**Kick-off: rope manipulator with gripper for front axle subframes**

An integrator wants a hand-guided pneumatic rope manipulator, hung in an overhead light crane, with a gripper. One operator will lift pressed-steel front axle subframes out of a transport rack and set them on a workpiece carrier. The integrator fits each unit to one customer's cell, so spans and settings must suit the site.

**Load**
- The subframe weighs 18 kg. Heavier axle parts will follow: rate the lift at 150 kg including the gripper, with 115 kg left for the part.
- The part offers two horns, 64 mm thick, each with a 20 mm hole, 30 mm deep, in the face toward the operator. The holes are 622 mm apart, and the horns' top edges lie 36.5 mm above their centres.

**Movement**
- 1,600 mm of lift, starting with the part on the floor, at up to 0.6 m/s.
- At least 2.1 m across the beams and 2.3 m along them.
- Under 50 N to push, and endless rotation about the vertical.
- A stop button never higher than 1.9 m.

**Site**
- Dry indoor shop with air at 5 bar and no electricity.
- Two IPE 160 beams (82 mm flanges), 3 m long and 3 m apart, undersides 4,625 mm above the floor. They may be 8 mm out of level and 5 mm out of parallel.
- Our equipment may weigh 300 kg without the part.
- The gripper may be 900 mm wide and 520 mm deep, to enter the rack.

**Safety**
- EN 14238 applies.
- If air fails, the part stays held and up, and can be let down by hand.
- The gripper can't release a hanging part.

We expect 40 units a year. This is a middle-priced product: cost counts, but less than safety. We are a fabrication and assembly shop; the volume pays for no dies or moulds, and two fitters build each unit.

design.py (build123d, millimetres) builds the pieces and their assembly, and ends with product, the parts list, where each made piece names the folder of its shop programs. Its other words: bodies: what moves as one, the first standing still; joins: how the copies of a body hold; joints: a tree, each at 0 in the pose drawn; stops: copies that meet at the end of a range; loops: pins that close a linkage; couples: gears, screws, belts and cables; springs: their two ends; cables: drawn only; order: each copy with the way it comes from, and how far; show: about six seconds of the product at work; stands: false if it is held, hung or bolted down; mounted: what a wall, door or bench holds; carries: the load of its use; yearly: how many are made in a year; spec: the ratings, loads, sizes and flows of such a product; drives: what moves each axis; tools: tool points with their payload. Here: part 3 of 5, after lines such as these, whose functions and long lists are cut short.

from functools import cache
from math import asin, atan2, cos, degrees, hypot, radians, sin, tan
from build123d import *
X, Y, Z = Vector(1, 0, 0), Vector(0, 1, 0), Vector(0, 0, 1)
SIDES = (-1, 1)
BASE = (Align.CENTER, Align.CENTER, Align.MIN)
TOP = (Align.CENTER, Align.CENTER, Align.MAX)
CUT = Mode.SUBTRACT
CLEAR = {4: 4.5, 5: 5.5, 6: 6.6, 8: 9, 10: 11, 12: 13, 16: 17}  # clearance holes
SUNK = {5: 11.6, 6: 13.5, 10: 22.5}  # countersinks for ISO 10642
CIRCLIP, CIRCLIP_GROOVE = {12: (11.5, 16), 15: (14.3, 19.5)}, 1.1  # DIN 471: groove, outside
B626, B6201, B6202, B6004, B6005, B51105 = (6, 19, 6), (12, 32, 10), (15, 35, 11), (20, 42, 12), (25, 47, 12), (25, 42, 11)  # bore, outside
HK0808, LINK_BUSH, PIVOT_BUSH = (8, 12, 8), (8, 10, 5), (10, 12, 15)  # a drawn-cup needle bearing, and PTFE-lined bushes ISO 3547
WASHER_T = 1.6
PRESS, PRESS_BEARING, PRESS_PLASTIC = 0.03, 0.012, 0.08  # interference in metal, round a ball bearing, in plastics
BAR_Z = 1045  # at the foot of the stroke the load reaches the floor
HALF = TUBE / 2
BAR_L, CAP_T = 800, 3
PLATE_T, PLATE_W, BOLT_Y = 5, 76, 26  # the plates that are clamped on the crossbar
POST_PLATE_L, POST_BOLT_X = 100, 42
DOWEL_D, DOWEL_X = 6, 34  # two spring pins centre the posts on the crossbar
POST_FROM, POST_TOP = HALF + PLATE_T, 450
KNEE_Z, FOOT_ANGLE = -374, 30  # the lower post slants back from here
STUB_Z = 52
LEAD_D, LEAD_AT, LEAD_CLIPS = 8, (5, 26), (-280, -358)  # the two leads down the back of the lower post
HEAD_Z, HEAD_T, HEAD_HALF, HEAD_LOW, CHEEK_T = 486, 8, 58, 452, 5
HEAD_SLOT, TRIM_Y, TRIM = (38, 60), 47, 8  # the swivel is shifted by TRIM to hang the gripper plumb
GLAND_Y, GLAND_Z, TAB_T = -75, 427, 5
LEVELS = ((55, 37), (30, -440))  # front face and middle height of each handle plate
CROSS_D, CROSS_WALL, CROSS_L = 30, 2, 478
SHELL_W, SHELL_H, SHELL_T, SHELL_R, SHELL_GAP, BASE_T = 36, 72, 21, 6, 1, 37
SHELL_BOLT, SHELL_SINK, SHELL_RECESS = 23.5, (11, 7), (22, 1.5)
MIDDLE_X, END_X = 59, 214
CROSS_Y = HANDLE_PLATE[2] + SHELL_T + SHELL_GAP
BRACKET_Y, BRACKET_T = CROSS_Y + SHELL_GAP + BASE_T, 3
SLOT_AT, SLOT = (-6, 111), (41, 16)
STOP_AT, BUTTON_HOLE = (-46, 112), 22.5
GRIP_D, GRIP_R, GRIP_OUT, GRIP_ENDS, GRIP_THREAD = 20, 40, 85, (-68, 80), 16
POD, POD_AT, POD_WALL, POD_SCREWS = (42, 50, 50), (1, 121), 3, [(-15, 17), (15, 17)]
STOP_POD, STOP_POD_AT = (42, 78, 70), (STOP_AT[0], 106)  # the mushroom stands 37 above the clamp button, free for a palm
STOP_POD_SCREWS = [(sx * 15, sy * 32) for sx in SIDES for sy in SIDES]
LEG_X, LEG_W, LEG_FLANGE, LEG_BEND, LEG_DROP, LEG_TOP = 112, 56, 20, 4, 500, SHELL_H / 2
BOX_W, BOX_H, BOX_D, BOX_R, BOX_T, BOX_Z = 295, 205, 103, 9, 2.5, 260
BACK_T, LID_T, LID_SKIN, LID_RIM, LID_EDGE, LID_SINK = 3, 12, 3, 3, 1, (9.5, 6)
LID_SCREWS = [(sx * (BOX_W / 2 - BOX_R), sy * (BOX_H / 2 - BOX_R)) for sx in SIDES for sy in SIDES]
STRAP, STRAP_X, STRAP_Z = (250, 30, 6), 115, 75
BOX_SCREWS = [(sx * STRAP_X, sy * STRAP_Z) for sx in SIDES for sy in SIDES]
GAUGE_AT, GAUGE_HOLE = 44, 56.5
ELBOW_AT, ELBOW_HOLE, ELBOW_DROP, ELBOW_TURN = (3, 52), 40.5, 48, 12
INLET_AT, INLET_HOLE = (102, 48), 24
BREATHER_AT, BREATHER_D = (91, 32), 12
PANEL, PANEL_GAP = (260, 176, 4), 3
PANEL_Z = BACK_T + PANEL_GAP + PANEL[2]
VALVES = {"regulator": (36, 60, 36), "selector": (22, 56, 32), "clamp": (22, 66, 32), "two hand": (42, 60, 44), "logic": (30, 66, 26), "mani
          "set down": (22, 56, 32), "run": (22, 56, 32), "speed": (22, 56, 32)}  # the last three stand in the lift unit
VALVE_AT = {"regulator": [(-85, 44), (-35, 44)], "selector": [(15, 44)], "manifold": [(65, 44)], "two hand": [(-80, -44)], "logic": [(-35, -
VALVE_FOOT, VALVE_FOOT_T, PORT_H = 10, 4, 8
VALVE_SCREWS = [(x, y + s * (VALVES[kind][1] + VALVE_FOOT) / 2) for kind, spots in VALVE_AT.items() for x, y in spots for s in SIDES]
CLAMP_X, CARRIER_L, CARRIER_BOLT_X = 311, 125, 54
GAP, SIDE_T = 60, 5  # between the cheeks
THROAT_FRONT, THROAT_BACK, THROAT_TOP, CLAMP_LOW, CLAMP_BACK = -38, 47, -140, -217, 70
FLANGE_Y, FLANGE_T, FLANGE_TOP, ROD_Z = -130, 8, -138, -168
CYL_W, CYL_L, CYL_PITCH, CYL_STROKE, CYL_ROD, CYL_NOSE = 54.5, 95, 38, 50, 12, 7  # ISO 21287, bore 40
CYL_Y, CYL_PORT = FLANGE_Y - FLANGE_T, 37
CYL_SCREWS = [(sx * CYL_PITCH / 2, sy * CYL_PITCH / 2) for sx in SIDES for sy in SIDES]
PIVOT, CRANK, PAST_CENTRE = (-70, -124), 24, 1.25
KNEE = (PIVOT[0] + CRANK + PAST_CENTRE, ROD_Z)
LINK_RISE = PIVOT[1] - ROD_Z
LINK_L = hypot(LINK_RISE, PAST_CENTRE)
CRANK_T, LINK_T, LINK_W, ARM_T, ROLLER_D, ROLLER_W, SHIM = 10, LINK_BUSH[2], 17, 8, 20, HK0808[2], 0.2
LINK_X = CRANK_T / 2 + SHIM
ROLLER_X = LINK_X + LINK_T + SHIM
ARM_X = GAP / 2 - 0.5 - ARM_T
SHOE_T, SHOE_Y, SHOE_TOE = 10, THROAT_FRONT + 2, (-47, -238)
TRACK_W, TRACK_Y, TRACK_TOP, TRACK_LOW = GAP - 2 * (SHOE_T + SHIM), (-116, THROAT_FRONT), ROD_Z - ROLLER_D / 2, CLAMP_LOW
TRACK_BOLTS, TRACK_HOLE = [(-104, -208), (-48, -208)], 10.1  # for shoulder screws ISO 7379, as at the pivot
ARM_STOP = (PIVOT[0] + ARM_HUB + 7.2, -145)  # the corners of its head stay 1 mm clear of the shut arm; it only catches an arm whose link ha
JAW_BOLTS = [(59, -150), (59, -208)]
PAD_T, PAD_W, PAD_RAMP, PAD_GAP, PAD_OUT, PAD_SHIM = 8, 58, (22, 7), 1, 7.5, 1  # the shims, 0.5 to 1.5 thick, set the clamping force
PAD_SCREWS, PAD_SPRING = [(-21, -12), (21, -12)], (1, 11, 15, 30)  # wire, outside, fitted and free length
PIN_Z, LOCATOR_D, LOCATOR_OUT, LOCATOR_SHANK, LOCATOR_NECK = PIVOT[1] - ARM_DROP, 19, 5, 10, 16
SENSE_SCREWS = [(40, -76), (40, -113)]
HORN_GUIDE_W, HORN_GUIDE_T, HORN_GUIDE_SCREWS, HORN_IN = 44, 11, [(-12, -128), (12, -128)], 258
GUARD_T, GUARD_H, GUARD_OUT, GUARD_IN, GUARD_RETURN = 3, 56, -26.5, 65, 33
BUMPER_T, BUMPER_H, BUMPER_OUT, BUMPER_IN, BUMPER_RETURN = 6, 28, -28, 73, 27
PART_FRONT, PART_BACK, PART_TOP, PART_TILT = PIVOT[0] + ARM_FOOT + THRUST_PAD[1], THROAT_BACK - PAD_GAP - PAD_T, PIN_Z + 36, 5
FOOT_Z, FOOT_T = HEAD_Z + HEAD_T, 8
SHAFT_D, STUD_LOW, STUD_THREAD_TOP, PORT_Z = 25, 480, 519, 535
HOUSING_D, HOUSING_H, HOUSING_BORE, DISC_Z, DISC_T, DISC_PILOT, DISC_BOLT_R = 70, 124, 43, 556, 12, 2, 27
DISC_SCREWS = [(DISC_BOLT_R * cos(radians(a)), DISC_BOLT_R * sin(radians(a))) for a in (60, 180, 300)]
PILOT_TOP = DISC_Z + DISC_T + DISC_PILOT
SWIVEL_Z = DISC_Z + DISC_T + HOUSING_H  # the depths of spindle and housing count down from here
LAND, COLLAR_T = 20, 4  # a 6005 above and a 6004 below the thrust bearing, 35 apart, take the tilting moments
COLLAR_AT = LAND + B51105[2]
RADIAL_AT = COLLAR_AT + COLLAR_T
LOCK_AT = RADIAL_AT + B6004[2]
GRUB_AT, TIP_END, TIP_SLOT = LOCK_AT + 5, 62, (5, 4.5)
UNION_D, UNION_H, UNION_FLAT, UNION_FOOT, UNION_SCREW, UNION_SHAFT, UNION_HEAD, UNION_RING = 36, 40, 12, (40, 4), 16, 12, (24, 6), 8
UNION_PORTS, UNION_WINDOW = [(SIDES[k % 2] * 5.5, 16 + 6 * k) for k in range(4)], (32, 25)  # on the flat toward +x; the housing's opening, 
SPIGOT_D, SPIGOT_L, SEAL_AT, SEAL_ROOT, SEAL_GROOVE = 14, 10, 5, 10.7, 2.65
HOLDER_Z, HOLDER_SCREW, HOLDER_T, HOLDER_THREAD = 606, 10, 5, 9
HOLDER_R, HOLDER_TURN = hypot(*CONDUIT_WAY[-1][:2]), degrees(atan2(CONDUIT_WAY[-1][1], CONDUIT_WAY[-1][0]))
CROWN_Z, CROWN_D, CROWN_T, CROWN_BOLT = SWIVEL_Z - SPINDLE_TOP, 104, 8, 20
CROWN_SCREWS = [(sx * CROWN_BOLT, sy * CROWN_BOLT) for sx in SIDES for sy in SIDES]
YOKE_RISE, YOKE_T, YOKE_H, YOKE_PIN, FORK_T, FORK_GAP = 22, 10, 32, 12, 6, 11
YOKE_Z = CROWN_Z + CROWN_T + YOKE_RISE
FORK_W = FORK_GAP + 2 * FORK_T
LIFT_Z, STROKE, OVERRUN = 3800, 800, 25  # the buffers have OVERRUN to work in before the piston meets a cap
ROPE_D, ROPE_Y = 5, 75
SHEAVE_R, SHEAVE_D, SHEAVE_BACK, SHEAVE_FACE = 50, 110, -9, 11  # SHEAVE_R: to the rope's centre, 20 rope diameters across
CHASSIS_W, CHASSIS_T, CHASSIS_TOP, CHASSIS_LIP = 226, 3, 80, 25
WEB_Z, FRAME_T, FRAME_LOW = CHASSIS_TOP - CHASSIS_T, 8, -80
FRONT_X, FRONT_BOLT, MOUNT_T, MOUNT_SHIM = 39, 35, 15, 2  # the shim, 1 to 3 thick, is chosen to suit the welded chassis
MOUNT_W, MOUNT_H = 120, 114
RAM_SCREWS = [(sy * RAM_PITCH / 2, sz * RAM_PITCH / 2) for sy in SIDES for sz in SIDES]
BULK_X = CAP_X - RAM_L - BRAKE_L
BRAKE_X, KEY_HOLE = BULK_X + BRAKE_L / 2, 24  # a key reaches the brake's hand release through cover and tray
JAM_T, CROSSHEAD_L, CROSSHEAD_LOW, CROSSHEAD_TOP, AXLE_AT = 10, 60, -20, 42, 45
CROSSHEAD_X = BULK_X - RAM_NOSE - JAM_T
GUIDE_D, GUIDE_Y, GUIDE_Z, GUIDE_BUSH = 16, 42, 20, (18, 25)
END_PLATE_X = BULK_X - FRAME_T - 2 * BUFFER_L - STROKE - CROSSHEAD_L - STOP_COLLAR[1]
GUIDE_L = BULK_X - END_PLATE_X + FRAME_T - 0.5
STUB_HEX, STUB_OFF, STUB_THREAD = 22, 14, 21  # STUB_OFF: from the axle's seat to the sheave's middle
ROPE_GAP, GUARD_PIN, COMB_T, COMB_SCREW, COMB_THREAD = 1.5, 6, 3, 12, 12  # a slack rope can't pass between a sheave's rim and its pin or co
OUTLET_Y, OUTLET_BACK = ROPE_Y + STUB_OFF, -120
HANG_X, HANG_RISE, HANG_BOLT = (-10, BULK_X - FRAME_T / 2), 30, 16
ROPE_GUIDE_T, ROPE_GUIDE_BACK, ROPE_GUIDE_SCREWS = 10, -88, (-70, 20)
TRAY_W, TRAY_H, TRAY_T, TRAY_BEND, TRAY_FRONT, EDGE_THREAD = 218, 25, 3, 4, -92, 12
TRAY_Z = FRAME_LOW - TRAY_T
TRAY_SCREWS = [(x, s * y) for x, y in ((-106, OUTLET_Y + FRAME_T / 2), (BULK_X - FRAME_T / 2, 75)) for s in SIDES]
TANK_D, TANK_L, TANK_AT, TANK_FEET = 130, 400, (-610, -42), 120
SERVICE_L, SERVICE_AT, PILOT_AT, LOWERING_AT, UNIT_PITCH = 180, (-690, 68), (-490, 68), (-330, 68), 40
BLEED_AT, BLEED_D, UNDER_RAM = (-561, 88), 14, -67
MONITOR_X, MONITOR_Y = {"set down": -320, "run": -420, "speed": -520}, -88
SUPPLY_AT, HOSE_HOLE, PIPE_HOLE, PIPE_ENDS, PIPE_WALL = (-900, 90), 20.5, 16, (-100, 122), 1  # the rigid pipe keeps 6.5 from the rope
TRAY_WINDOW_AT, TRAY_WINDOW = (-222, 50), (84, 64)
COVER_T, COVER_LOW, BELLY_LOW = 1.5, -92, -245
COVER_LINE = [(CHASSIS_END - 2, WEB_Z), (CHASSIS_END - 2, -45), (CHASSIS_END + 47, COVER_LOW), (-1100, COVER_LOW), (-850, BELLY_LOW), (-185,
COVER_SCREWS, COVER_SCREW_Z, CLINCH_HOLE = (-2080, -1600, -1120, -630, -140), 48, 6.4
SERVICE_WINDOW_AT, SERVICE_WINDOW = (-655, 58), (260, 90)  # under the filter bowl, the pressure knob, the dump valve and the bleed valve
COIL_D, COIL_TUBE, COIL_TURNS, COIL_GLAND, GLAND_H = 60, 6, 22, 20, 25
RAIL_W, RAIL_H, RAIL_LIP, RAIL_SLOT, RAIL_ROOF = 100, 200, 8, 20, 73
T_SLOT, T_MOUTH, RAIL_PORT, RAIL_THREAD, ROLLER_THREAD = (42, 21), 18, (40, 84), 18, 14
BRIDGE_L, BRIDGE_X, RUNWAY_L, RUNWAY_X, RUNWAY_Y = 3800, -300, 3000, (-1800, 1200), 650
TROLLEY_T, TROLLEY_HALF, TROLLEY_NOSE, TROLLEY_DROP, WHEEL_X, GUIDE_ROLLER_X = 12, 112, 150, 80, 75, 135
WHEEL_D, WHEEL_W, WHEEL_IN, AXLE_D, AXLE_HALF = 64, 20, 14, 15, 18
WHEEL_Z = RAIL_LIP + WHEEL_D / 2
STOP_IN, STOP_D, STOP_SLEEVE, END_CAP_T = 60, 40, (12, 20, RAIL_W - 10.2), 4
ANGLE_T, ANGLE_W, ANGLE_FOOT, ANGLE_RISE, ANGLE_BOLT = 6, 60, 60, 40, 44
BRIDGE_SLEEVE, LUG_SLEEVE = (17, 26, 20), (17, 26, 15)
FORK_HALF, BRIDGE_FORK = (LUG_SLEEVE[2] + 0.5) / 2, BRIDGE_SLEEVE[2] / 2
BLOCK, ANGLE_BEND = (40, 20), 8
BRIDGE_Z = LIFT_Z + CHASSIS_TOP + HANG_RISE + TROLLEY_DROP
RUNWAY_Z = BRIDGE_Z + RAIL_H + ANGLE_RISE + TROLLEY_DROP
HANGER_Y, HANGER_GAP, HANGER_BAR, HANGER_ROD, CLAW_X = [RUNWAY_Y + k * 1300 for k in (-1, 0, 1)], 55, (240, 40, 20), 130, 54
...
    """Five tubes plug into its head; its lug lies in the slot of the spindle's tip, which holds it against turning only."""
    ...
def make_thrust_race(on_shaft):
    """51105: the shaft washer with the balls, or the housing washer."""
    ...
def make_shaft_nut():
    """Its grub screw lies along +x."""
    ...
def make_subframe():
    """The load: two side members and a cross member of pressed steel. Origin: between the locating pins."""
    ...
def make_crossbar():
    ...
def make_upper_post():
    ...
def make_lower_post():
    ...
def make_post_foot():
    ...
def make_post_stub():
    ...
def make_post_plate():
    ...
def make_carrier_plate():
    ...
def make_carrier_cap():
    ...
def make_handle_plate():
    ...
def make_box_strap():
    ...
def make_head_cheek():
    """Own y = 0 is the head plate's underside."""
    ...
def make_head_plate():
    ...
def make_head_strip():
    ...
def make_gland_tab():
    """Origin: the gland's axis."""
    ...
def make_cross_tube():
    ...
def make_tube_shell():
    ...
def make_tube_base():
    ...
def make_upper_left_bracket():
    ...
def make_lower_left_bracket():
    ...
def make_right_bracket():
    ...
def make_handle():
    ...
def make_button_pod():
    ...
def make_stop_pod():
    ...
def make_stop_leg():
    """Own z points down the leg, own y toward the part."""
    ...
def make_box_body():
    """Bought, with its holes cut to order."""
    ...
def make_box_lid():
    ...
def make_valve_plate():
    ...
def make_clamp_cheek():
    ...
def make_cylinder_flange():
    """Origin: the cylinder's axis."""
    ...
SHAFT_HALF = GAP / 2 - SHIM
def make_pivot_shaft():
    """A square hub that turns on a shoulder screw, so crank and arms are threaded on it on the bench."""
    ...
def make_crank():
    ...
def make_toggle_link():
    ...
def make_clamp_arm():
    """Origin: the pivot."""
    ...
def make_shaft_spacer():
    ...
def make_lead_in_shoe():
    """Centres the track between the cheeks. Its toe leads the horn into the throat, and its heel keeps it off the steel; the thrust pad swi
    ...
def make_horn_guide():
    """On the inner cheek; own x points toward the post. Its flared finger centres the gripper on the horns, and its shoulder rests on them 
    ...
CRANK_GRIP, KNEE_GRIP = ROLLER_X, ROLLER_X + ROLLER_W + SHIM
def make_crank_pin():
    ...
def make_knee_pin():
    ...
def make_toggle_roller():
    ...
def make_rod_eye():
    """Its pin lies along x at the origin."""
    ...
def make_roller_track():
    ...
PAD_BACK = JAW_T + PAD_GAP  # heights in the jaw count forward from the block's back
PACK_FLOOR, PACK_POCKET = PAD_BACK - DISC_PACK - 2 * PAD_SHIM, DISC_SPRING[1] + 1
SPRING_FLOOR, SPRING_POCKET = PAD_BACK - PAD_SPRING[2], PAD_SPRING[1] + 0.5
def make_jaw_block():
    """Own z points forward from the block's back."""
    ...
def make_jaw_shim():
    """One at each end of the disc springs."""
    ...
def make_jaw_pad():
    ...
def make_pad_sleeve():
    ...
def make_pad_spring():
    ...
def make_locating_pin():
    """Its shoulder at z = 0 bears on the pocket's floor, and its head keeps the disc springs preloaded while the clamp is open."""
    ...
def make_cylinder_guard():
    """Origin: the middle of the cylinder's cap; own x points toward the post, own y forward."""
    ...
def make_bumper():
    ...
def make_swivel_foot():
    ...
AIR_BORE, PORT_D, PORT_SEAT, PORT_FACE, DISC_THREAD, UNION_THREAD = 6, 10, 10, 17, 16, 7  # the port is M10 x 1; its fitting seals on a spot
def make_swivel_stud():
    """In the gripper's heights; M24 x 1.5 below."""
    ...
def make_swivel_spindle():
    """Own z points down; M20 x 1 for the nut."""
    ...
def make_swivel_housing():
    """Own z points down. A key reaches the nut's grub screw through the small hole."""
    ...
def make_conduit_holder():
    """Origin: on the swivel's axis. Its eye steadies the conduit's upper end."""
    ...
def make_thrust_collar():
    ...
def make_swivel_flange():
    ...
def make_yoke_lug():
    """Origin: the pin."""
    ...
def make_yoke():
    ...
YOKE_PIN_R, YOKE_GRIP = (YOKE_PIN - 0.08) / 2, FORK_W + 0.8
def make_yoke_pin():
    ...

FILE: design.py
def make_cylinder_mount():
    with BuildPart() as mount:
        Box(MOUNT_W, MOUNT_H, MOUNT_T, align=BASE)
        with Locations(*[(y, z, MOUNT_T) for y, z in RAM_SCREWS]):
            CounterSinkHole(CLEAR[10] / 2, SUNK[10] / 2, counter_sink_angle=90)
        with GridLocations(0, 2 * FRONT_BOLT, 1, 2):
            Hole(5)
    return mount.part


def make_mount_shim():
    with BuildPart() as shim:
        with BuildSketch():
            RectangleRounded(60, MOUNT_H, 4)
        extrude(amount=MOUNT_SHIM)
        with GridLocations(0, 2 * FRONT_BOLT, 1, 2):
            Hole(CLEAR[10] / 2)
    return shim.part


@cache
def make_guide_rod():
    with BuildPart() as rod:
        Cylinder(GUIDE_D / 2, GUIDE_L, align=BASE)
    return rod.part


CROSSHEAD_HALF, ROD_THREAD, STUB_HOLE = ROPE_Y - STUB_OFF, 36, STUB_THREAD + 4


def crosshead_outline():
    return profile(mirrored([(CROSSHEAD_HALF, CROSSHEAD_LOW, 4), (CROSSHEAD_HALF, CROSSHEAD_TOP, 8), (26, CROSSHEAD_TOP, 6), (16, 20, 10)]))


def make_crosshead():
    """Own z runs along the rod, from the face that the jam nut bears on."""
    with BuildPart() as head:
        extrude(crosshead_outline(), CROSSHEAD_L)
        Cylinder(10, ROD_THREAD, align=BASE, mode=CUT)
        with Locations(*[(s * GUIDE_Y, GUIDE_Z) for s in SIDES]):
            Hole(GUIDE_BUSH[0] / 2)
        with Locations(*[at(s * CROSSHEAD_HALF, 0, AXLE_AT, s * X) for s in SIDES]):
            Cylinder(6, STUB_HOLE, align=TOP, mode=CUT)
        with Locations(*[(s * COMB_SCREW, 0, CROSSHEAD_L) for s in SIDES]):
            Cylinder(3, COMB_THREAD, align=TOP, mode=CUT)
    return head.part


def make_rope_comb():
    """Its four fingers lie over the moving sheaves where the ropes run on and off."""
    near = (SHEAVE_D / 2 + ROPE_GAP) * cos(asin((CROSSHEAD_L - AXLE_AT) / (SHEAVE_D / 2 + ROPE_GAP)))
    quarter = [(22, near, 8), (ROPE_Y + SHEAVE_FACE, near, 1), (ROPE_Y + SHEAVE_FACE, near + 12, 4)]
    with BuildPart() as comb:
        extrude(profile(mirrored([(x, -y, r) for x, y, r in reversed(quarter)] + quarter)), COMB_T)
        with GridLocations(2 * COMB_SCREW, 0, 2, 1):
            Hole(CLEAR[6] / 2)
    return comb.part


STUB_SEAT = STUB_OFF - B6202[2] / 2
STUB_CLIP = STUB_SEAT + B6202[2]
STUB_FLAT = 4  # height of the hexagon
STUB_OUTLINE = [(0, -STUB_THREAD), (5, -STUB_THREAD), (6, 1 - STUB_THREAD), (6, -3), (4.8, -3), (4.8, 0), (STUB_HEX * 0.58, 0), (STUB_HEX * 0.58, STUB_FLAT), (10, STUB_FLAT), (10, STUB_SEAT), (7.5, STUB_SEAT),
                *groove(7.5, CIRCLIP[15][0] / 2, STUB_CLIP + CIRCLIP_GROOVE / 2, CIRCLIP_GROOVE), (7.5, STUB_CLIP + 3.5), (7, STUB_CLIP + 4), (0, STUB_CLIP + 4)]


@cache
def make_sheave_axle():
    with BuildPart() as axle:
        revolve(spun(STUB_OUTLINE), Axis.Z)
        extrude(hexagon(STUB_HEX, -STUB_THREAD), STUB_THREAD + STUB_CLIP + 4, mode=Mode.INTERSECT)
    return axle.part


ROPE_ROOT, SHEAVE_SEAT = SHEAVE_R - ROPE_D / 2, (B6202[1] - PRESS_PLASTIC) / 2
SHEAVE_OUTLINE = [(14.5, SHEAVE_BACK), (SHEAVE_D / 2, SHEAVE_BACK), (SHEAVE_D / 2, -5), (ROPE_ROOT, -2, 2.7), (ROPE_ROOT, 2, 2.7), (SHEAVE_D / 2, 5), (SHEAVE_D / 2, SHEAVE_FACE),
                  (SHEAVE_SEAT + 0.5, SHEAVE_FACE), (SHEAVE_SEAT, SHEAVE_FACE - 0.5), *clip_groove(B6202[1], SHEAVE_SEAT, B6202[2] / 2), (SHEAVE_SEAT, -B6202[2] / 2), (14.5, -B6202[2] / 2)]


@cache
def make_sheave():
    with BuildPart() as sheave:
        revolve(spun(SHEAVE_OUTLINE), Axis.Z)
    return sheave.part


def make_rope_guide():
    """Drawn in (x, y)."""
    w = CHASSIS_W / 2 - 1
    with BuildPart() as guide:
        extrude(profile([(ROPE_GUIDE_BACK, -w, 3), (FRONT_X - 1, -w, 3), (FRONT_X - 1, w, 3), (ROPE_GUIDE_BACK, w, 3)]), ROPE_GUIDE_T)
        with GridLocations(0, 2 * ROPE_Y, 1, 2):
            Hole(7)
        with Locations(*[(-COIL_D / 2, s * ROPE_Y) for s in SIDES]):
            Hole(COIL_GLAND / 2)
        with Locations(*[(x, s * (OUTLET_Y + FRAME_T / 2)) for x in ROPE_GUIDE_SCREWS for s in SIDES]):
            Hole(CLEAR[4] / 2)
    return guide.part


TRAY_LINE = [(-TRAY_W / 2, TRAY_Z + TRAY_H), (-TRAY_W / 2, TRAY_Z), (TRAY_W / 2, TRAY_Z), (TRAY_W / 2, TRAY_Z + TRAY_H)]
TRAY_BACK = BULK_X - FRAME_T - 6
TANK_SCREWS = [(TANK_AT[0] + s * TANK_FEET, TANK_AT[1]) for s in SIDES]
UNIT_SCREWS = [(x + s * UNIT_PITCH / 2, y) for x, y in (SERVICE_AT, PILOT_AT, LOWERING_AT) for s in SIDES]
MONITOR_SCREWS = [(x + s * (VALVES[kind][1] + VALVE_FOOT) / 2, MONITOR_Y) for kind, x in MONITOR_X.items() for s in SIDES]
TRAY_HOLES = [(x, y, d) for spots, d in ((TRAY_SCREWS + MONITOR_SCREWS, CLEAR[4]), (TANK_SCREWS, CLEAR[8]), (UNIT_SCREWS, CLEAR[6]), ([SUPPLY_AT], PIPE_HOLE), ([BLEED_AT], BLEED_D + 0.5), ([(BRAKE_X, 0)], KEY_HOLE))
              for x, y in spots]


def make_equipment_tray():
    with BuildPart() as tray:
        extrude(profile(folded(TRAY_LINE, TRAY_T, TRAY_BEND), Plane.XY.offset(TRAY_BACK)), TRAY_FRONT - TRAY_BACK)
        for x, y, d in TRAY_HOLES:
            with Locations(at(y, TRAY_Z, x, Y)):
                Hole(d / 2)
        with BuildSketch(at(TRAY_WINDOW_AT[1], TRAY_Z, TRAY_WINDOW_AT[0], Y, Z)):
            RectangleRounded(*TRAY_WINDOW, 12)
        extrude(amount=TRAY_T, mode=CUT)
    return tray.part


def make_drop_pipe():
    with BuildPart() as pipe:
        with Locations((0, 0, PIPE_ENDS[0])):
            Cylinder(HOSE_D / 2, PIPE_ENDS[1] - PIPE_ENDS[0], align=BASE)
        Hole(HOSE_D / 2 - PIPE_WALL)
    return pipe.part


COVER_BEND = 4


@cache
def make_cover_side():
    outer = folded(COVER_LINE, COVER_T, COVER_BEND)[:len(COVER_LINE)]
    with BuildPart() as side:
        extrude(profile([*outer[:-1], (FRONT_X - 1, COVER_LOW, 2), (FRONT_X - 1, WEB_Z, 2)]), COVER_T)
        with Locations(*[(x, COVER_SCREW_Z) for x in COVER_SCREWS]):
            Hole(CLEAR[5] / 2)
    return side.part


def make_cover_floor():
    top = Vector(*COVER_LINE[3])
    slope = (Vector(*COVER_LINE[4]) - top).normalized()
    with BuildPart() as floor:
        extrude(profile(folded(COVER_LINE, COVER_T, COVER_BEND)), CHASSIS_W / 2, both=True)
        with BuildSketch(at(SERVICE_WINDOW_AT[0], BELLY_LOW, -SERVICE_WINDOW_AT[1], Y)):
            RectangleRounded(*SERVICE_WINDOW, 20)
        extrude(amount=COVER_T, mode=CUT)
        with Locations(at(*(top + slope * (BRAKE_X - top.X) / slope.X), slope.cross(Z), Z)):
            Hole(KEY_HOLE / 2 + 3, 2 * COVER_T)
    return floor.part


# ======== Light crane

def rail_section():
    """Outline and void of the extrusion; y = 0 is its underside."""
    w, (slot, deep), under = RAIL_W / 2, T_SLOT, RAIL_H - RAIL_LIP
    lines = [p for y in (12, RAIL_H - 14) for p in ((w, y), (w - 1, y + 1), (w, y + 2))]
    half = [(0, RAIL_ROOF), (w - 9, RAIL_ROOF), (w - 5, RAIL_ROOF - 4), (w - 5, RAIL_LIP + 3), (w - 8, RAIL_LIP), (RAIL_SLOT / 2, RAIL_LIP), (RAIL_SLOT / 2, 0), (w - 2, 0), (w, 2), *lines,
            (w, RAIL_H - 2), (w - 2, RAIL_H), (T_MOUTH / 2, RAIL_H), (T_MOUTH / 2, under), (slot / 2, under), (slot / 2, under - deep), (0, under - deep)]
    void = [(w - 17, RAIL_ROOF + 4), (w - 17, RAIL_ROOF + 12), (w - 13, RAIL_ROOF + 16), (w - 4, RAIL_ROOF + 16), (w - 4, RAIL_H - 6), (slot / 2 + 5, RAIL_H - 6), (slot / 2 + 5, under - deep - 4)]
    return [p for p in mirrored(half) if p[0]], mirrored(void)


def make_rail(length):
    outline, void = rail_section()
    with BuildPart() as rail:
        extrude(profile(outline), length / 2, both=True)
        extrude(profile(void), length / 2, both=True, mode=CUT)
        with Locations(*[at(0, WHEEL_Z, s * (length / 2 - STOP_IN), X) for s in SIDES]):
            Hole(CLEAR[10] / 2)
        with Locations(*[at(sx * RAIL_PORT[0], RAIL_PORT[1], s * length / 2, s * Z) for s in SIDES for sx in SIDES]):
            Cylinder(3, RAIL_THREAD, align=TOP, mode=CUT)
    return rail.part


@cache
def make_runway():
    return make_rail(RUNWAY_L)


def make_bridge():
    return make_rail(BRIDGE_L)


@cache
def make_rail_cap():
    with BuildPart() as cap:
        extrude(profile(mirrored([(RAIL_W / 2, 0, 3), (RAIL_W / 2, RAIL_H, 3)])), END_CAP_T)
        with Locations(*[(s * RAIL_PORT[0], RAIL_PORT[1]) for s in SIDES]):
            Hole(CLEAR[6] / 2)
    return cap.part


@cache
def make_stop_sleeve():
    return make_ring(*STOP_SLEEVE)


SHOULDER = -1  # the trolley's guide rollers stand on this height


@cache
def make_trolley_plate():
    """Own y = 0 is the rail's underside."""
    with BuildPart() as plate:
        extrude(profile(mirrored([(0, -TROLLEY_DROP - 28, 30), (TROLLEY_NOSE, -20, 4), (TROLLEY_NOSE, SHOULDER, 2), (TROLLEY_HALF, SHOULDER, 2), (TROLLEY_HALF, WHEEL_Z + 20, 8), (50, WHEEL_Z + 20, 10), (30, 22, 10)])), TROLLEY_T)
        for s in SIDES:
            extrude(profile([(s * 14, -10, 6), (s * 112, -10, 6), (s * 112, -22, 6), (s * 30, -66, 6)]), TROLLEY_T, mode=CUT)
        with Locations((0, -TROLLEY_DROP)):
            Hole(LUG_SLEEVE[1] / 2 + 0.25)
        with Locations(*[(s * WHEEL_X, WHEEL_Z) for s in SIDES]):
            Hole(AXLE_D / 2)
        with Locations(*[at(s * GUIDE_ROLLER_X, SHOULDER, TROLLEY_T / 2, Y) for s in SIDES]):
            Cylinder(3, ROLLER_THREAD, align=TOP, mode=CUT)
    return plate.part


WHEEL_CLIP = AXLE_HALF + B6201[2]
AXLE_R, AXLE_CLIP = (AXLE_D + 0.04) / 2, TROLLEY_T / 2 + 0.3  # pressed into the plate, with a circlip on each side of it
AXLE_END = [*groove(AXLE_R, CIRCLIP[15][0] / 2, AXLE_CLIP + CIRCLIP_GROOVE / 2, CIRCLIP_GROOVE), (AXLE_R, AXLE_HALF - 0.5), (AXLE_D / 2 - 0.5, AXLE_HALF), (6, AXLE_HALF), *groove(6, CIRCLIP[12][0] / 2, WHEEL_CLIP + CIRCLIP_GROOVE / 2, CIRCLIP_GROOVE), (6, WHEEL_CLIP + 3.5), (5.5, WHEEL_CLIP + 4), (0, WHEEL_CLIP + 4)]
AXLE_OUTLINE = [(r, -z) for r, z in reversed(AXLE_END)] + AXLE_END


@cache
def make_wheel_axle():
    with BuildPart() as axle:
        revolve(spun(AXLE_OUTLINE), Axis.Z)
    return axle.part


WHEEL_SEAT, WHEEL_RING = (B6201[1] - PRESS_PLASTIC) / 2, WHEEL_CLIP - WHEEL_IN
WHEEL_OUTLINE = [(13, 0), (WHEEL_D / 2 - 1.5, 0), (WHEEL_D / 2, 1.5), (WHEEL_D / 2, WHEEL_W - 1.5), (WHEEL_D / 2 - 1.5, WHEEL_W), (WHEEL_SEAT + 0.5, WHEEL_W), (WHEEL_SEAT, WHEEL_W - 0.5),
                 *clip_groove(B6201[1], WHEEL_SEAT, WHEEL_RING), (WHEEL_SEAT, AXLE_HALF - WHEEL_IN), (13, AXLE_HALF - WHEEL_IN)]


@cache
def make_trolley_wheel():
    with BuildPart() as wheel:
        revolve(spun(WHEEL_OUTLINE), Axis.Z)
    return wheel.part


ANGLE_LINE = [(BRIDGE_FORK, ANGLE_RISE + 24), (BRIDGE_FORK, 0), (ANGLE_FOOT, 0)]


@cache
def make_bridge_angle():
    with BuildPart() as angle:
        extrude(profile(folded(ANGLE_LINE, ANGLE_T, ANGLE_BEND)), ANGLE_W / 2, both=True)
        with Locations(at(0, ANGLE_RISE, 0, X)):
            Hole(CLEAR[HANG_BOLT] / 2)
        with Locations(at(ANGLE_BOLT, 0, 0, Y)):
            Hole(CLEAR[12] / 2)
    return angle.part


def make_drilled_bar(size, holes):
    """Flat bar that lies under z = 0, with holes (x, diameter) on its centre line."""
    with BuildPart() as bar:
        Box(*size, align=TOP)
        for x, d in holes:
            with Locations((x, 0)):
                Hole(d / 2)
    return bar.part


BARS = {"bridge_block": ((120, *BLOCK), [(s * ANGLE_BOLT, 12) for s in SIDES]), "hanger_block": ((70, *BLOCK), [(0, 16)]),
        "hanger_bar": (HANGER_BAR, [(0, CLEAR[16]), *[(s * CLAW_X, CLEAR[10]) for s in SIDES]]), "hanger_packer": (PACKER, [(PACKER_HOLE, CLEAR[10])])}


@cache
def make_bridge_block():
    return make_drilled_bar(*BARS["bridge_block"])


@cache
def make_hanger_block():
    return make_drilled_bar(*BARS["hanger_block"])


@cache
def make_hanger_bar():
    return make_drilled_bar(*BARS["hanger_bar"])


@cache
def make_hanger_packer():
    return make_drilled_bar(*BARS["hanger_packer"])


# ======== Places

def across(x):
    """For a plate drawn in (y, z), from x toward +x."""
    return at(x, 0, 0, X)


def along(y):
    """For a plate drawn in (x, z), from y toward -y."""
    return at(0, y, 0, -Y)


GRIPPER, LIFT = Pos(0, 0, BAR_Z), Pos(0, 0, LIFT_Z)
BOX = GRIPPER * at(0, -HALF - STRAP[2], BOX_Z, -Y)
ELBOW = BOX * at(ELBOW_AT[0], -BOX_H / 2, ELBOW_AT[1], Y) * Rot(0, 0, ELBOW_TURN)
GAUGE = BOX * at(BOX_W / 2, 0, GAUGE_AT, X)
GLAND = GRIPPER * at(HALF - TAB_T, GLAND_Y, GLAND_Z, -X)
CROSSES = [GRIPPER * Pos(0, y, z) for y, z in LEVELS]
STATIONS = [(cross, s) for cross in CROSSES for s in SIDES]
SHELLS = [(cross, s * x, way) for x, way in ((MIDDLE_X, -1), (MIDDLE_X, 1), (END_X, -1)) for cross, s in STATIONS] + [(CROSSES[1], LEG_X, -1)]  # from the ninth on, each faces a base
STOP_CROSSES = [*CROSSES, CROSSES[1] * Pos(LEG_X - END_X - STOP_AT[0], 0, -LEG_DROP)]  # the last one places the stop on the leg
BRACKET_BACK = BRACKET_Y + BRACKET_T
CLAMPS = [GRIPPER * Pos(s * CLAMP_X, 0, 0) for s in SIDES]
BAR_BOLTS = [GRIPPER * Pos(x + sx * pitch, sy * BOLT_Y, 0) for x, pitch in ((0, POST_BOLT_X), (-CLAMP_X, CARRIER_BOLT_X), (CLAMP_X, CARRIER_BOLT_X)) for sx in SIDES for sy in SIDES]
CYLINDERS = [clamp * at(0, CYL_Y, ROD_Z, Y, -s * X) for clamp, s in zip(CLAMPS, SIDES)]
NOSES = [clamp * at(0, CYL_Y - CYL_L, ROD_Z, s * Z, -s * X) for clamp, s in zip(CLAMPS, SIDES)]
PIVOTS = [clamp * at(0, *PIVOT, X) for clamp in CLAMPS]
KNEES = [clamp * at(0, *KNEE, X) for clamp in CLAMPS]
JAWS = [clamp * at(0, CLAMP_BACK, PIN_Z, -Y) for clamp in CLAMPS]
CHEEK_X, CYL_TOP, NOSE_Y = GAP / 2 + SIDE_T, ROD_Z + CYL_W / 2, CYL_Y - CYL_L - GUARD_T
SWIVEL_AT, HOLDER = GRIPPER * at(0, 0, SWIVEL_Z, -Z, -X), GRIPPER * Pos(0, 0, HOLDER_Z) * Rot(0, 0, HOLDER_TURN)
UNION = GRIPPER * Pos(0, 0, PILOT_TOP)
HORN_GUIDES = [clamp * at(-s * CHEEK_X, 0, 0, s * Y, -s * X) for clamp, s in zip(CLAMPS, SIDES)]
LINKS = [pivot * at(CRANK, 0, x, Z, (PAST_CENTRE, -LINK_RISE, 0)) for pivot in PIVOTS for x in (-LINK_X - LINK_T, LINK_X)]
ROLLERS = [knee * at(0, 0, s * ROLLER_X, s * Z) for knee in KNEES for s in SIDES]
PAD_GUIDES = [jaw * Pos(x, y, 0) for jaw in JAWS for x, y in PAD_SCREWS]
YOKE_PINS = [GRIPPER * at(-FORK_W / 2, y, YOKE_Z, X) for y in (-ROPE_Y, 0, ROPE_Y)]
RAM = LIFT * at(BULK_X, 0, 0, -X, -Y)
CROSSHEAD = LIFT * at(CROSSHEAD_X, 0, 0, -X, -Y)
MONITORS = {kind: Pos(x, MONITOR_Y, FRAME_LOW) * Rot(0, 0, 90) for kind, x in MONITOR_X.items()}
STOP_COLLARS = [LIFT * at(END_PLATE_X, s * GUIDE_Y, GUIDE_Z, X, -Y) for s in SIDES]
SHEAVE_X = CROSSHEAD_X - AXLE_AT
STUBS = [LIFT * at(-SHEAVE_R, s * OUTLET_Y, 0, -s * Y) for s in SIDES] + [LIFT * at(SHEAVE_X, s * CROSSHEAD_HALF, 0, s * Y) for s in SIDES]
ANCHOR_X, HANG_Z = BULK_X - FRAME_T - 36, CHASSIS_TOP + HANG_RISE
RAILS = [(at(x, RUNWAY_Y, RUNWAY_Z, -Y), RUNWAY_L) for x in RUNWAY_X] + [(at(BRIDGE_X, 0, BRIDGE_Z, X), BRIDGE_L)]
RAIL_ENDS = [rail * at(0, 0, s * length / 2, s * Z, s * X) for rail, length in RAILS for s in SIDES]
END_STOPS = [end * at(0, WHEEL_Z, -STOP_IN, X) for end in RAIL_ENDS]
HOSE_CLIPS = [at(RUNWAY_X[0], y, RUNWAY_Z + RAIL_H, -Y) for y in CLIP_Y] + [at(x, 0, BRIDGE_Z + RAIL_H, X) for x in CLIP_X]
TROLLEYS = [at(x, 0, RUNWAY_Z, X) for x in RUNWAY_X] + [at(x, 0, BRIDGE_Z, -Y) for x in HANG_X]
HUBS = [trolley * at(sx * WHEEL_X, WHEEL_Z, 0, s * Z) for trolley in TROLLEYS for sx in SIDES for s in SIDES]
SIDE_ROLLERS = [trolley * at(s * GUIDE_ROLLER_X, SHOULDER, 0, Y) for trolley in TROLLEYS for s in SIDES]
EYES = [(trolley * Pos(0, -TROLLEY_DROP, 0), BRIDGE_FORK + ANGLE_T if k < 2 else FORK_HALF + FRAME_T) for k, trolley in enumerate(TROLLEYS)]
HANGERS = [Pos(x, y, RUNWAY_Z + RAIL_H) for x in RUNWAY_X for y in HANGER_Y]
CLAWS = [at(x + s * CLAW_X, y, BEAM_Z, Z, s * X) for x in RUNWAY_X for y in HANGER_Y for s in SIDES]


def up(z, way=1):
    """Along the own z of a place, facing with it or against it."""
    return at(0, 0, z, way * Z)


def station(cross, s, spot, y, to):
    """On a handle bracket; spot is in the bracket's own coordinates."""
    return cross * at(s * (END_X + spot[0]), y, spot[1], to, -X if to == Y else X)


if __name__ == "__main__":
    washer_6, washer_8, washer_10, washer_16 = make_ring(6.4, 12, WASHER_T), make_ring(8.4, 16, WASHER_T), make_ring(10.5, 20, 2), make_ring(17, 30, 3)
    slant = Vector(0, sin(radians(FOOT_ANGLE)), -cos(radians(FOOT_ANGLE)))
    assembly = Compound(children=[
        GRIPPER * across(-BAR_L / 2) * make_crossbar(),  # Crossbar-1
        *[GRIPPER * at(s * BAR_L / 2, 0, 0, s * X) * make_bar_cap() for s in SIDES],  # Bar cap
        *[GRIPPER * up(s * HALF, s) * make_post_plate() for s in (1, -1)],  # Post plate
        GRIPPER * up(POST_FROM) * make_upper_post(),  # Upper post-1

        GRIPPER * at(0, 0, -POST_FROM, -Z, Y) * make_lower_post(),  # Lower post-1
        GRIPPER * at(0, 0, KNEE_Z, slant, X.cross(slant)) * make_post_foot(),  # Post foot-1
        GRIPPER * at(0, HALF, STUB_Z, Y) * make_post_stub(),  # Post stub-1
        *[cross * at(to=Y) * make_handle_plate() for cross in CROSSES],  # Handle plate
        *[GRIPPER * at(0, -HALF, BOX_Z + s * STRAP_Z, -Y) * make_box_strap() for s in SIDES],  # Box strap
        *[GRIPPER * at(x, 0, HEAD_Z, X) * make_head_cheek() for x in (-HALF - CHEEK_T, HALF)],  # Head cheek
        GRIPPER * up(HEAD_Z) * make_head_plate(),  # Head plate-1
        GRIPPER * Pos(0, -(HEAD_HALF + HALF) / 2, HEAD_LOW) * make_head_strip(),  # Head strip-1
        GRIPPER * at(HALF - TAB_T, GLAND_Y, GLAND_Z, X) * make_gland_tab(),  # Gland tab-1
        *[GRIPPER * Pos(s * DOWEL_X, 0, -POST_FROM) * make_spring_pin(DOWEL_D, 2 * POST_FROM) for s in SIDES],  # Bar dowel
        *[bolt * up(s * POST_FROM, s) * washer_6 for bolt in BAR_BOLTS for s in SIDES],  # Bar washer
        *[bolt * up(POST_FROM + WASHER_T) * make_cap_screw(6, 65) for bolt in BAR_BOLTS],  # Bar screw
        *[bolt * up(-POST_FROM - WASHER_T, -1) * make_nut(6, "lock") for bolt in BAR_BOLTS],  # Bar nut
        *[GRIPPER * Pos(0, HALF, z) * make_lead_clip() for z in LEAD_CLIPS],  # Lead clip

        *[cross * at(0, CROSS_Y, 0, X) * make_cross_tube() for cross in CROSSES],  # Cross tube
        *[cross * at(s * CROSS_L / 2, CROSS_Y, 0, s * X) * make_tube_plug() for cross, s in STATIONS],  # Tube plug
        *[cross * at(x, CROSS_Y + way * SHELL_GAP, 0, way * Y) * make_tube_shell() for cross, x, way in SHELLS],  # Tube shell
        *[cross * at(x, CROSS_Y + SHELL_GAP, 0, Y) * make_tube_base() for cross, x, _ in SHELLS[8:]],  # Tube base
        *[cross * at(s * MIDDLE_X, CROSS_Y + SHELL_GAP + SHELL_T - SHELL_SINK[1], sz * SHELL_BOLT, Y) * make_cap_screw(6, 55) for cross, s in STATIONS for sz in SIDES],  # Middle screw
        *[cross * at(s * MIDDLE_X, 0, sz * SHELL_BOLT, -Y) * washer_6 for cross, s in STATIONS for sz in SIDES],  # Middle washer
        *[cross * at(s * MIDDLE_X, -WASHER_T, sz * SHELL_BOLT, -Y) * make_nut(6, "lock") for cross, s in STATIONS for sz in SIDES],  # Middle nut
        *[cross * at(s * END_X, CROSS_Y - SHELL_GAP - SHELL_T + SHELL_SINK[1], sz * SHELL_BOLT, -Y) * make_cap_screw(6, 30) for cross, s in STATIONS for sz in SIDES],  # End screw
        *[cross * at(s * END_X, BRACKET_BACK, sz * SHELL_BOLT, Y) * make_cap_screw(6, 16) for cross, s in STATIONS for sz in SIDES],  # Bracket screw
        station(CROSSES[0], -1, (0, 0), BRACKET_Y, Y) * make_upper_left_bracket(),  # Upper left bracket-1
        station(CROSSES[1], -1, (0, 0), BRACKET_Y, Y) * make_lower_left_bracket(),  # Lower left bracket-1
        *[station(cross, 1, (0, 0), BRACKET_BACK, -Y) * make_right_bracket() for cross in CROSSES],  # Right bracket
        *[station(*place, SLOT_AT, BRACKET_Y, Y) * make_grommet(*SLOT, BRACKET_T) for place in STATIONS],  # Slot grommet
        *[station(*place, (0, 0), BRACKET_BACK, Y) * make_handle() for place in STATIONS],  # Handle
        *[station(*place, (0, z), BRACKET_Y, -Y) * make_button_screw(6, 16) for place in STATIONS for z in GRIP_ENDS],  # Handle screw
        *[station(*place, POD_AT, BRACKET_BACK, Y) * make_button_pod() for place in STATIONS],  # Button pod
        *[station(*place, (POD_AT[0] + x, POD_AT[1] + z), BRACKET_Y, -Y) * make_tapping_screw() for place in STATIONS for x, z in POD_SCREWS],  # Pod screw
        *[station(*place, POD_AT, BRACKET_BACK + POD[2], Y) * make_push_button() for place in STATIONS],  # Push button
        *[station(*place, POD_AT, BRACKET_BACK + POD[2] - POD_WALL, -Y) * make_panel_nut(22, 26, 5) for place in STATIONS],  # Button nut
        *[station(cross, 1, STOP_AT, BRACKET_Y, -Y) * make_stop_fitting() for cross in STOP_CROSSES],  # Stop fitting
        *[station(cross, 1, STOP_AT, BRACKET_BACK, Y) * make_panel_nut(22, 26, 5) for cross in STOP_CROSSES],  # Stop fitting nut
        *[station(cross, 1, STOP_POD_AT, BRACKET_BACK, Y) * make_stop_pod() for cross in STOP_CROSSES],  # Stop pod
        *[station(cross, 1, (STOP_POD_AT[0] + x, STOP_POD_AT[1] + z), BRACKET_Y, -Y) * make_tapping_screw() for cross in STOP_CROSSES for x, z in STOP_POD_SCREWS],  # Stop pod screw
        *[station(cross, 1, STOP_AT, BRACKET_BACK + STOP_POD[2], Y) * make_stop_button() for cross in STOP_CROSSES],  # Stop button
        *[station(cross, 1, STOP_AT, BRACKET_BACK + STOP_POD[2] - POD_WALL, -Y) * make_stop_valve() for cross in STOP_CROSSES],  # Stop valve
        CROSSES[1] * at(LEG_X, BRACKET_BACK, LEG_TOP, -Z) * make_stop_leg(),  # Stop leg-1
        *[CROSSES[1] * at(LEG_X, CROSS_Y - SHELL_GAP - SHELL_T + SHELL_SINK[1], sz * SHELL_BOLT, -Y) * make_cap_screw(6, 30) for sz in SIDES],  # Leg clamp screw
        *[CROSSES[1] * at(LEG_X, BRACKET_BACK, sz * SHELL_BOLT, Y) * make_cap_screw(6, 16) for sz in SIDES],  # Leg screw

        BOX * make_box_body(),  # Box body-1
        BOX * up(BOX_D) * make_box_lid(),  # Box lid-1
        *[BOX * Pos(x, y, BOX_D + LID_T - LID_SINK[1]) * make_cap_screw(5, 16) for x, y in LID_SCREWS],  # Lid screw
        *[BOX * Pos(x, y, BACK_T) * make_ring(6.4, 12, PANEL_GAP) for x, y in BOX_SCREWS],  # Plate spacer
        BOX * up(BACK_T + PANEL_GAP) * make_valve_plate(),  # Valve plate-1
        *[BOX * Pos(x, y, PANEL_Z) * make_cap_screw(6, 16) for x, y in BOX_SCREWS],  # Box screw
        *[BOX * Pos(x, y, PANEL_Z) * make_valve("regulator") for x, y in VALVE_AT["regulator"]],  # Balance regulator
        BOX * Pos(*VALVE_AT["selector"][0], PANEL_Z) * make_valve("selector"),  # Load selector-1
        BOX * Pos(*VALVE_AT["manifold"][0], PANEL_Z) * make_valve("manifold"),  # Manifold-1
        BOX * Pos(*VALVE_AT["two hand"][0], PANEL_Z) * make_valve("two hand"),  # Two hand block-1
        BOX * Pos(*VALVE_AT["logic"][0], PANEL_Z) * make_valve("logic"),  # Logic block-1
        BOX * Pos(*VALVE_AT["clamp"][0], PANEL_Z) * make_valve("clamp"),  # Clamp valve-1
        *[BOX * Pos(x, y, PANEL_Z + VALVE_FOOT_T) * make_button_screw(4, 10) for x, y in VALVE_SCREWS],  # Valve screw
        GAUGE * make_gauge(),  # Gauge-1
        GAUGE * up(2) * make_gauge_dial(),  # Gauge dial-1
        GAUGE * up(-BOX_T, -1) * make_ring(56, 66, 6),  # Gauge nut-1
        ELBOW * make_elbow(),  # Elbow-1
        ELBOW * up(BOX_T) * make_panel_nut(40, 46, 7),  # Elbow nut-1
        BOX * at(INLET_AT[0], BOX_H / 2 - BOX_T, INLET_AT[1], Y) * make_grommet(INLET_HOLE, INLET_HOLE, BOX_T),  # Inlet grommet-1
        BOX * at(BREATHER_AT[0], -BOX_H / 2, BREATHER_AT[1], -Y) * make_breather(),  # Breather-1
        BOX * at(BREATHER_AT[0], BOX_T - BOX_H / 2, BREATHER_AT[1], Y) * make_panel_nut(BREATHER_D, 17, 5),  # Breather nut-1
        GLAND * make_conduit_gland(),  # Conduit gland-1
        GLAND * up(-TAB_T, -1) * make_panel_nut(25, 32, 9),  # Gland nut-1
        GRIPPER * make_conduit(),  # Conduit-1

        *[clamp * up(HALF) * make_carrier_cap() for clamp in CLAMPS],  # Carrier cap
        *[clamp * up(-POST_FROM) * make_carrier_plate() for clamp in CLAMPS],  # Carrier plate
        *[clamp * across(x) * make_clamp_cheek() for clamp in CLAMPS for x in (-CHEEK_X, GAP / 2)],  # Clamp cheek
        *[clamp * at(0, FLANGE_Y, ROD_Z, -Y) * make_cylinder_flange() for clamp in CLAMPS],  # Cylinder flange
        *[place * make_clamp_cylinder() for place in CYLINDERS],  # Clamp cylinder
        *[place * make_clamp_piston() for place in CYLINDERS],  # Clamp piston
        *[place * Pos(x, y, FLANGE_T) * make_button_screw(6, 20) for place in CYLINDERS for x, y in CYL_SCREWS],  # Cylinder screw
        *[clamp * Pos(0, CYL_Y - 12, CYL_TOP) * make_closed_sensor() for clamp in CLAMPS],  # Closed sensor
        *[clamp * Pos(0, CYL_Y - 9, CYL_TOP + 18) * make_silencer() for clamp in CLAMPS],  # Silencer
        *[clamp * Pos(0, CYL_Y - 56, CYL_TOP) * make_open_sensor() for clamp in CLAMPS],  # Open sensor
        *[place * make_pivot_shaft() for place in PIVOTS],  # Pivot shaft
        *[place * up(s * SHAFT_HALF, -s) * make_pressed_bush(PIVOT_BUSH, 0.02) for place in PIVOTS for s in SIDES],  # Pivot bush
        *[place * up(-CHEEK_X, -1) * make_shoulder_screw(2 * CHEEK_X) for place in PIVOTS],  # Pivot screw
        *[place * up(CHEEK_X) * washer_8 for place in PIVOTS],  # Pivot washer
        *[place * up(CHEEK_X + WASHER_T) * make_nut(8, "lock") for place in PIVOTS],  # Pivot nut
        *[place * up(-CRANK_T / 2) * make_crank() for place in PIVOTS],  # Crank
        *[place * up(s * CRANK_T / 2, s) * make_shaft_spacer() for place in PIVOTS for s in SIDES],  # Shaft spacer
        *[place * up(x) * make_clamp_arm() for place in PIVOTS for x in (-ARM_X - ARM_T, ARM_X)],  # Clamp arm
        *[clamp * at(s * (ARM_X + ARM_T / 2), PART_FRONT, PIN_Z, Y) * make_thrust_screw() for clamp in CLAMPS for s in SIDES],  # Thrust screw
        *[place * Pos(CRANK, 0, 0) * make_crank_pin() for place in PIVOTS],  # Crank pin
        *[place * at(CRANK, 0, s * CRANK_GRIP, s * Z, -X) * make_clip(6) for place in PIVOTS for s in SIDES],  # Crank clip
        *[link * make_toggle_link() for link in LINKS],  # Toggle link
        *[link * Pos(x, 0, 0) * make_pressed_bush(LINK_BUSH, 0.02) for link in LINKS for x in (0, LINK_L)],  # Link bush
        *[clamp * at(0, *KNEE, Y) * make_rod_eye() for clamp in CLAMPS],  # Rod eye
        *[place * make_knee_pin() for place in KNEES],  # Knee pin
        *[roller * make_toggle_roller() for roller in ROLLERS],  # Toggle roller
        *[roller * make_pressed_bush(HK0808) for roller in ROLLERS],  # Needle bearing
        *[place * at(0, 0, s * KNEE_GRIP, s * Z, -X) * make_clip(6) for place in KNEES for s in SIDES],  # Knee clip
        *[clamp * across(-TRACK_W / 2) * make_roller_track() for clamp in CLAMPS],  # Roller track
        *[clamp * across(x) * make_lead_in_shoe() for clamp in CLAMPS for x in (-TRACK_W / 2 - SHOE_T, TRACK_W / 2)],  # Lead in shoe
        *[clamp * at(-CHEEK_X, y, z, -X) * make_shoulder_screw(2 * CHEEK_X) for clamp in CLAMPS for y, z in TRACK_BOLTS],  # Track screw
        *[clamp * at(CHEEK_X, y, z, X) * washer_8 for clamp in CLAMPS for y, z in TRACK_BOLTS],  # Track washer
        *[clamp * at(CHEEK_X + WASHER_T, y, z, X) * make_nut(8, "lock") for clamp in CLAMPS for y, z in TRACK_BOLTS],  # Track nut
        *[clamp * at(-CHEEK_X, y, z, -X) * make_cap_screw(6, 80) for clamp in CLAMPS for y, z in JAW_BOLTS],  # Cheek screw
        *[clamp * at(CHEEK_X, y, z, X) * make_nut(6, "lock") for clamp in CLAMPS for y, z in JAW_BOLTS],  # Cheek nut
        *[clamp * at(s * GAP / 2, *ARM_STOP, -s * X, Z) * make_hex_bolt(6, 12) for clamp in CLAMPS for s in SIDES],  # Arm stop
        *[clamp * at(s * CHEEK_X, *ARM_STOP, s * X) * make_nut(6, "lock") for clamp in CLAMPS for s in SIDES],  # Arm stop nut
        *[guide * make_horn_guide() for guide in HORN_GUIDES],  # Horn guide
        *[guide * at(HORN_GUIDE_T, z, y, X) * make_button_screw(5, 16) for guide in HORN_GUIDES for y, z in HORN_GUIDE_SCREWS],  # Horn guide screw
        *[jaw * make_jaw_block() for jaw in JAWS],  # Jaw block
        *[jaw * up(z) * make_jaw_shim() for jaw in JAWS for z in (PACK_FLOOR, PAD_BACK - PAD_SHIM)],  # Jaw shim
        *[jaw * up(PACK_FLOOR + PAD_SHIM) * make_disc_springs() for jaw in JAWS],  # Disc springs
        *[jaw * up(PAD_BACK) * make_jaw_pad() for jaw in JAWS],  # Jaw pad
        *[guide * up(PAD_BACK + PAD_T - 0.2) * make_sunk_screw(5, 50) for guide in PAD_GUIDES],  # Pad screw
        *[guide * up(-PAD_OUT) * make_pad_sleeve() for guide in PAD_GUIDES],  # Pad sleeve
        *[guide * up(SPRING_FLOOR) * make_pad_spring() for guide in PAD_GUIDES],  # Pad spring
        *[guide * up(-PAD_OUT, -1) * make_ring(5.3, 10, 1) for guide in PAD_GUIDES],  # Pad washer
        *[guide * up(-PAD_OUT - 1, -1) * make_nut(5, "lock") for guide in PAD_GUIDES],  # Pad nut
        *[jaw * up(PACK_FLOOR) * make_locating_pin() for jaw in JAWS],  # Locating pin
        *[jaw * up(0, -1) * washer_8 for jaw in JAWS],  # Pin washer
        *[jaw * up(-WASHER_T, -1) * make_nut(8, "lock") for jaw in JAWS],  # Pin nut
        *[clamp * make_part_valve() for clamp in CLAMPS],  # Part valve
        *[clamp * at(CHEEK_X, y, z, X) * make_cap_screw(4, 12) for clamp in CLAMPS for y, z in SENSE_SCREWS],  # Part valve screw
        *[nose * make_cylinder_guard() for nose in NOSES],  # Cylinder guard
        *[Pos(0, 0, -CYL_PITCH / 2) * nose * make_bumper() for nose in NOSES],  # Bumper
        *[clamp * at(s * CYL_PITCH / 2, NOSE_Y, ROD_Z + CYL_PITCH / 2, -Y) * make_button_screw(6, 12) for clamp in CLAMPS for s in SIDES],  # Guard screw
        *[clamp * at(s * CYL_PITCH / 2, NOSE_Y - BUMPER_T, ROD_Z - CYL_PITCH / 2, -Y) * make_sunk_screw(6, 20) for clamp in CLAMPS for s in SIDES],  # Bumper screw
        GRIPPER * up(PIN_Z) * make_subframe(),  # Subframe-1

        GRIPPER * up(FOOT_Z) * make_swivel_foot(),  # Swivel foot-1
        *[GRIPPER * Pos(0, s * TRIM_Y, FOOT_Z + FOOT_T) * make_hex_bolt(8, 30) for s in SIDES],  # Trim bolt
        *[GRIPPER * at(0, s * TRIM_Y, HEAD_Z, -Z) * washer_8 for s in SIDES],  # Trim washer
        *[GRIPPER * at(0, s * TRIM_Y, HEAD_Z - WASHER_T, -Z) * make_nut(8, "lock") for s in SIDES],  # Trim nut
        GRIPPER * make_swivel_stud(),  # Swivel stud-1
        *[GRIPPER * at(0, 0, z, way, Y) * make_nut(24, "thin") for z, way in ((FOOT_Z + FOOT_T, Z), (FOOT_Z, -Z))],  # Foot nut
        GRIPPER * at(0, 1 - SHAFT_D / 2, PORT_Z, -Y) * make_port_plug(),  # Port plug-1
        GRIPPER * at(0, PORT_SEAT, PORT_Z, Y) * make_port_fitting(),  # Port fitting-1
        *[GRIPPER * at(x, y, DISC_Z, -Z) * make_sunk_screw(6, 25) for x, y in DISC_SCREWS],  # Disc screw
        SWIVEL_AT * make_swivel_housing(),  # Swivel housing-1
        UNION * make_union_body(),  # Union body-1
        UNION * up(-SEAL_AT) * make_o_ring(10.5),  # Tip seal-1
        *[UNION * Pos(s * UNION_SCREW, 0, UNION_FOOT[1]) * make_cap_screw(4, 10) for s in SIDES],  # Union screw
        *[UNION * at(UNION_FLAT, y, z, X) * make_signal_fitting() for y, z in UNION_PORTS],  # Signal fitting
        HOLDER * make_conduit_holder(),  # Conduit holder-1
        *[HOLDER * at(HOUSING_D / 2 + HOLDER_T, 0, s * HOLDER_SCREW, X) * make_button_screw(4, 12) for s in SIDES],  # Holder screw
        SWIVEL_AT * make_outer_ring(B6005),  # Upper outer ring-1
        SWIVEL_AT * up(LAND) * make_thrust_race(False),  # Thrust seat-1
        SWIVEL_AT * up(RADIAL_AT) * make_outer_ring(B6004),  # Swivel outer ring-1
        SWIVEL_AT * make_swivel_spindle(),  # Swivel spindle-1
        UNION * make_union_shaft(),  # Union shaft-1
        SWIVEL_AT * make_inner_ring(B6005),  # Upper inner ring-1
        SWIVEL_AT * up(LAND + 3.5) * make_thrust_race(True),  # Thrust race-1
        SWIVEL_AT * up(COLLAR_AT) * make_thrust_collar(),  # Thrust collar-1
        SWIVEL_AT * up(RADIAL_AT) * make_inner_ring(B6004),  # Swivel inner ring-1
        SWIVEL_AT * up(LOCK_AT) * make_shaft_nut(),  # Shaft nut-1
        SWIVEL_AT * at(15, 0, GRUB_AT, X) * make_grub_screw(),  # Grub screw-1
        GRIPPER * up(CROWN_Z) * make_swivel_flange(),  # Swivel flange-1
        *[GRIPPER * at(x, 0, YOKE_Z, X) * make_yoke_lug() for x in (-FORK_W / 2, FORK_GAP / 2)],  # Yoke lug
        *[GRIPPER * Pos(x, y, CROWN_Z + CROWN_T) * make_cap_screw(6, 20) for x, y in CROWN_SCREWS],  # Flange screw
        GRIPPER * at(-YOKE_T / 2, 0, YOKE_Z, X) * make_yoke(),  # Yoke-1
        *[pin * make_yoke_pin() for pin in YOKE_PINS],  # Yoke pin
        *[pin * at(0, 0, YOKE_GRIP, Z, -Y) * make_clip(9) for pin in YOKE_PINS],  # Yoke clip
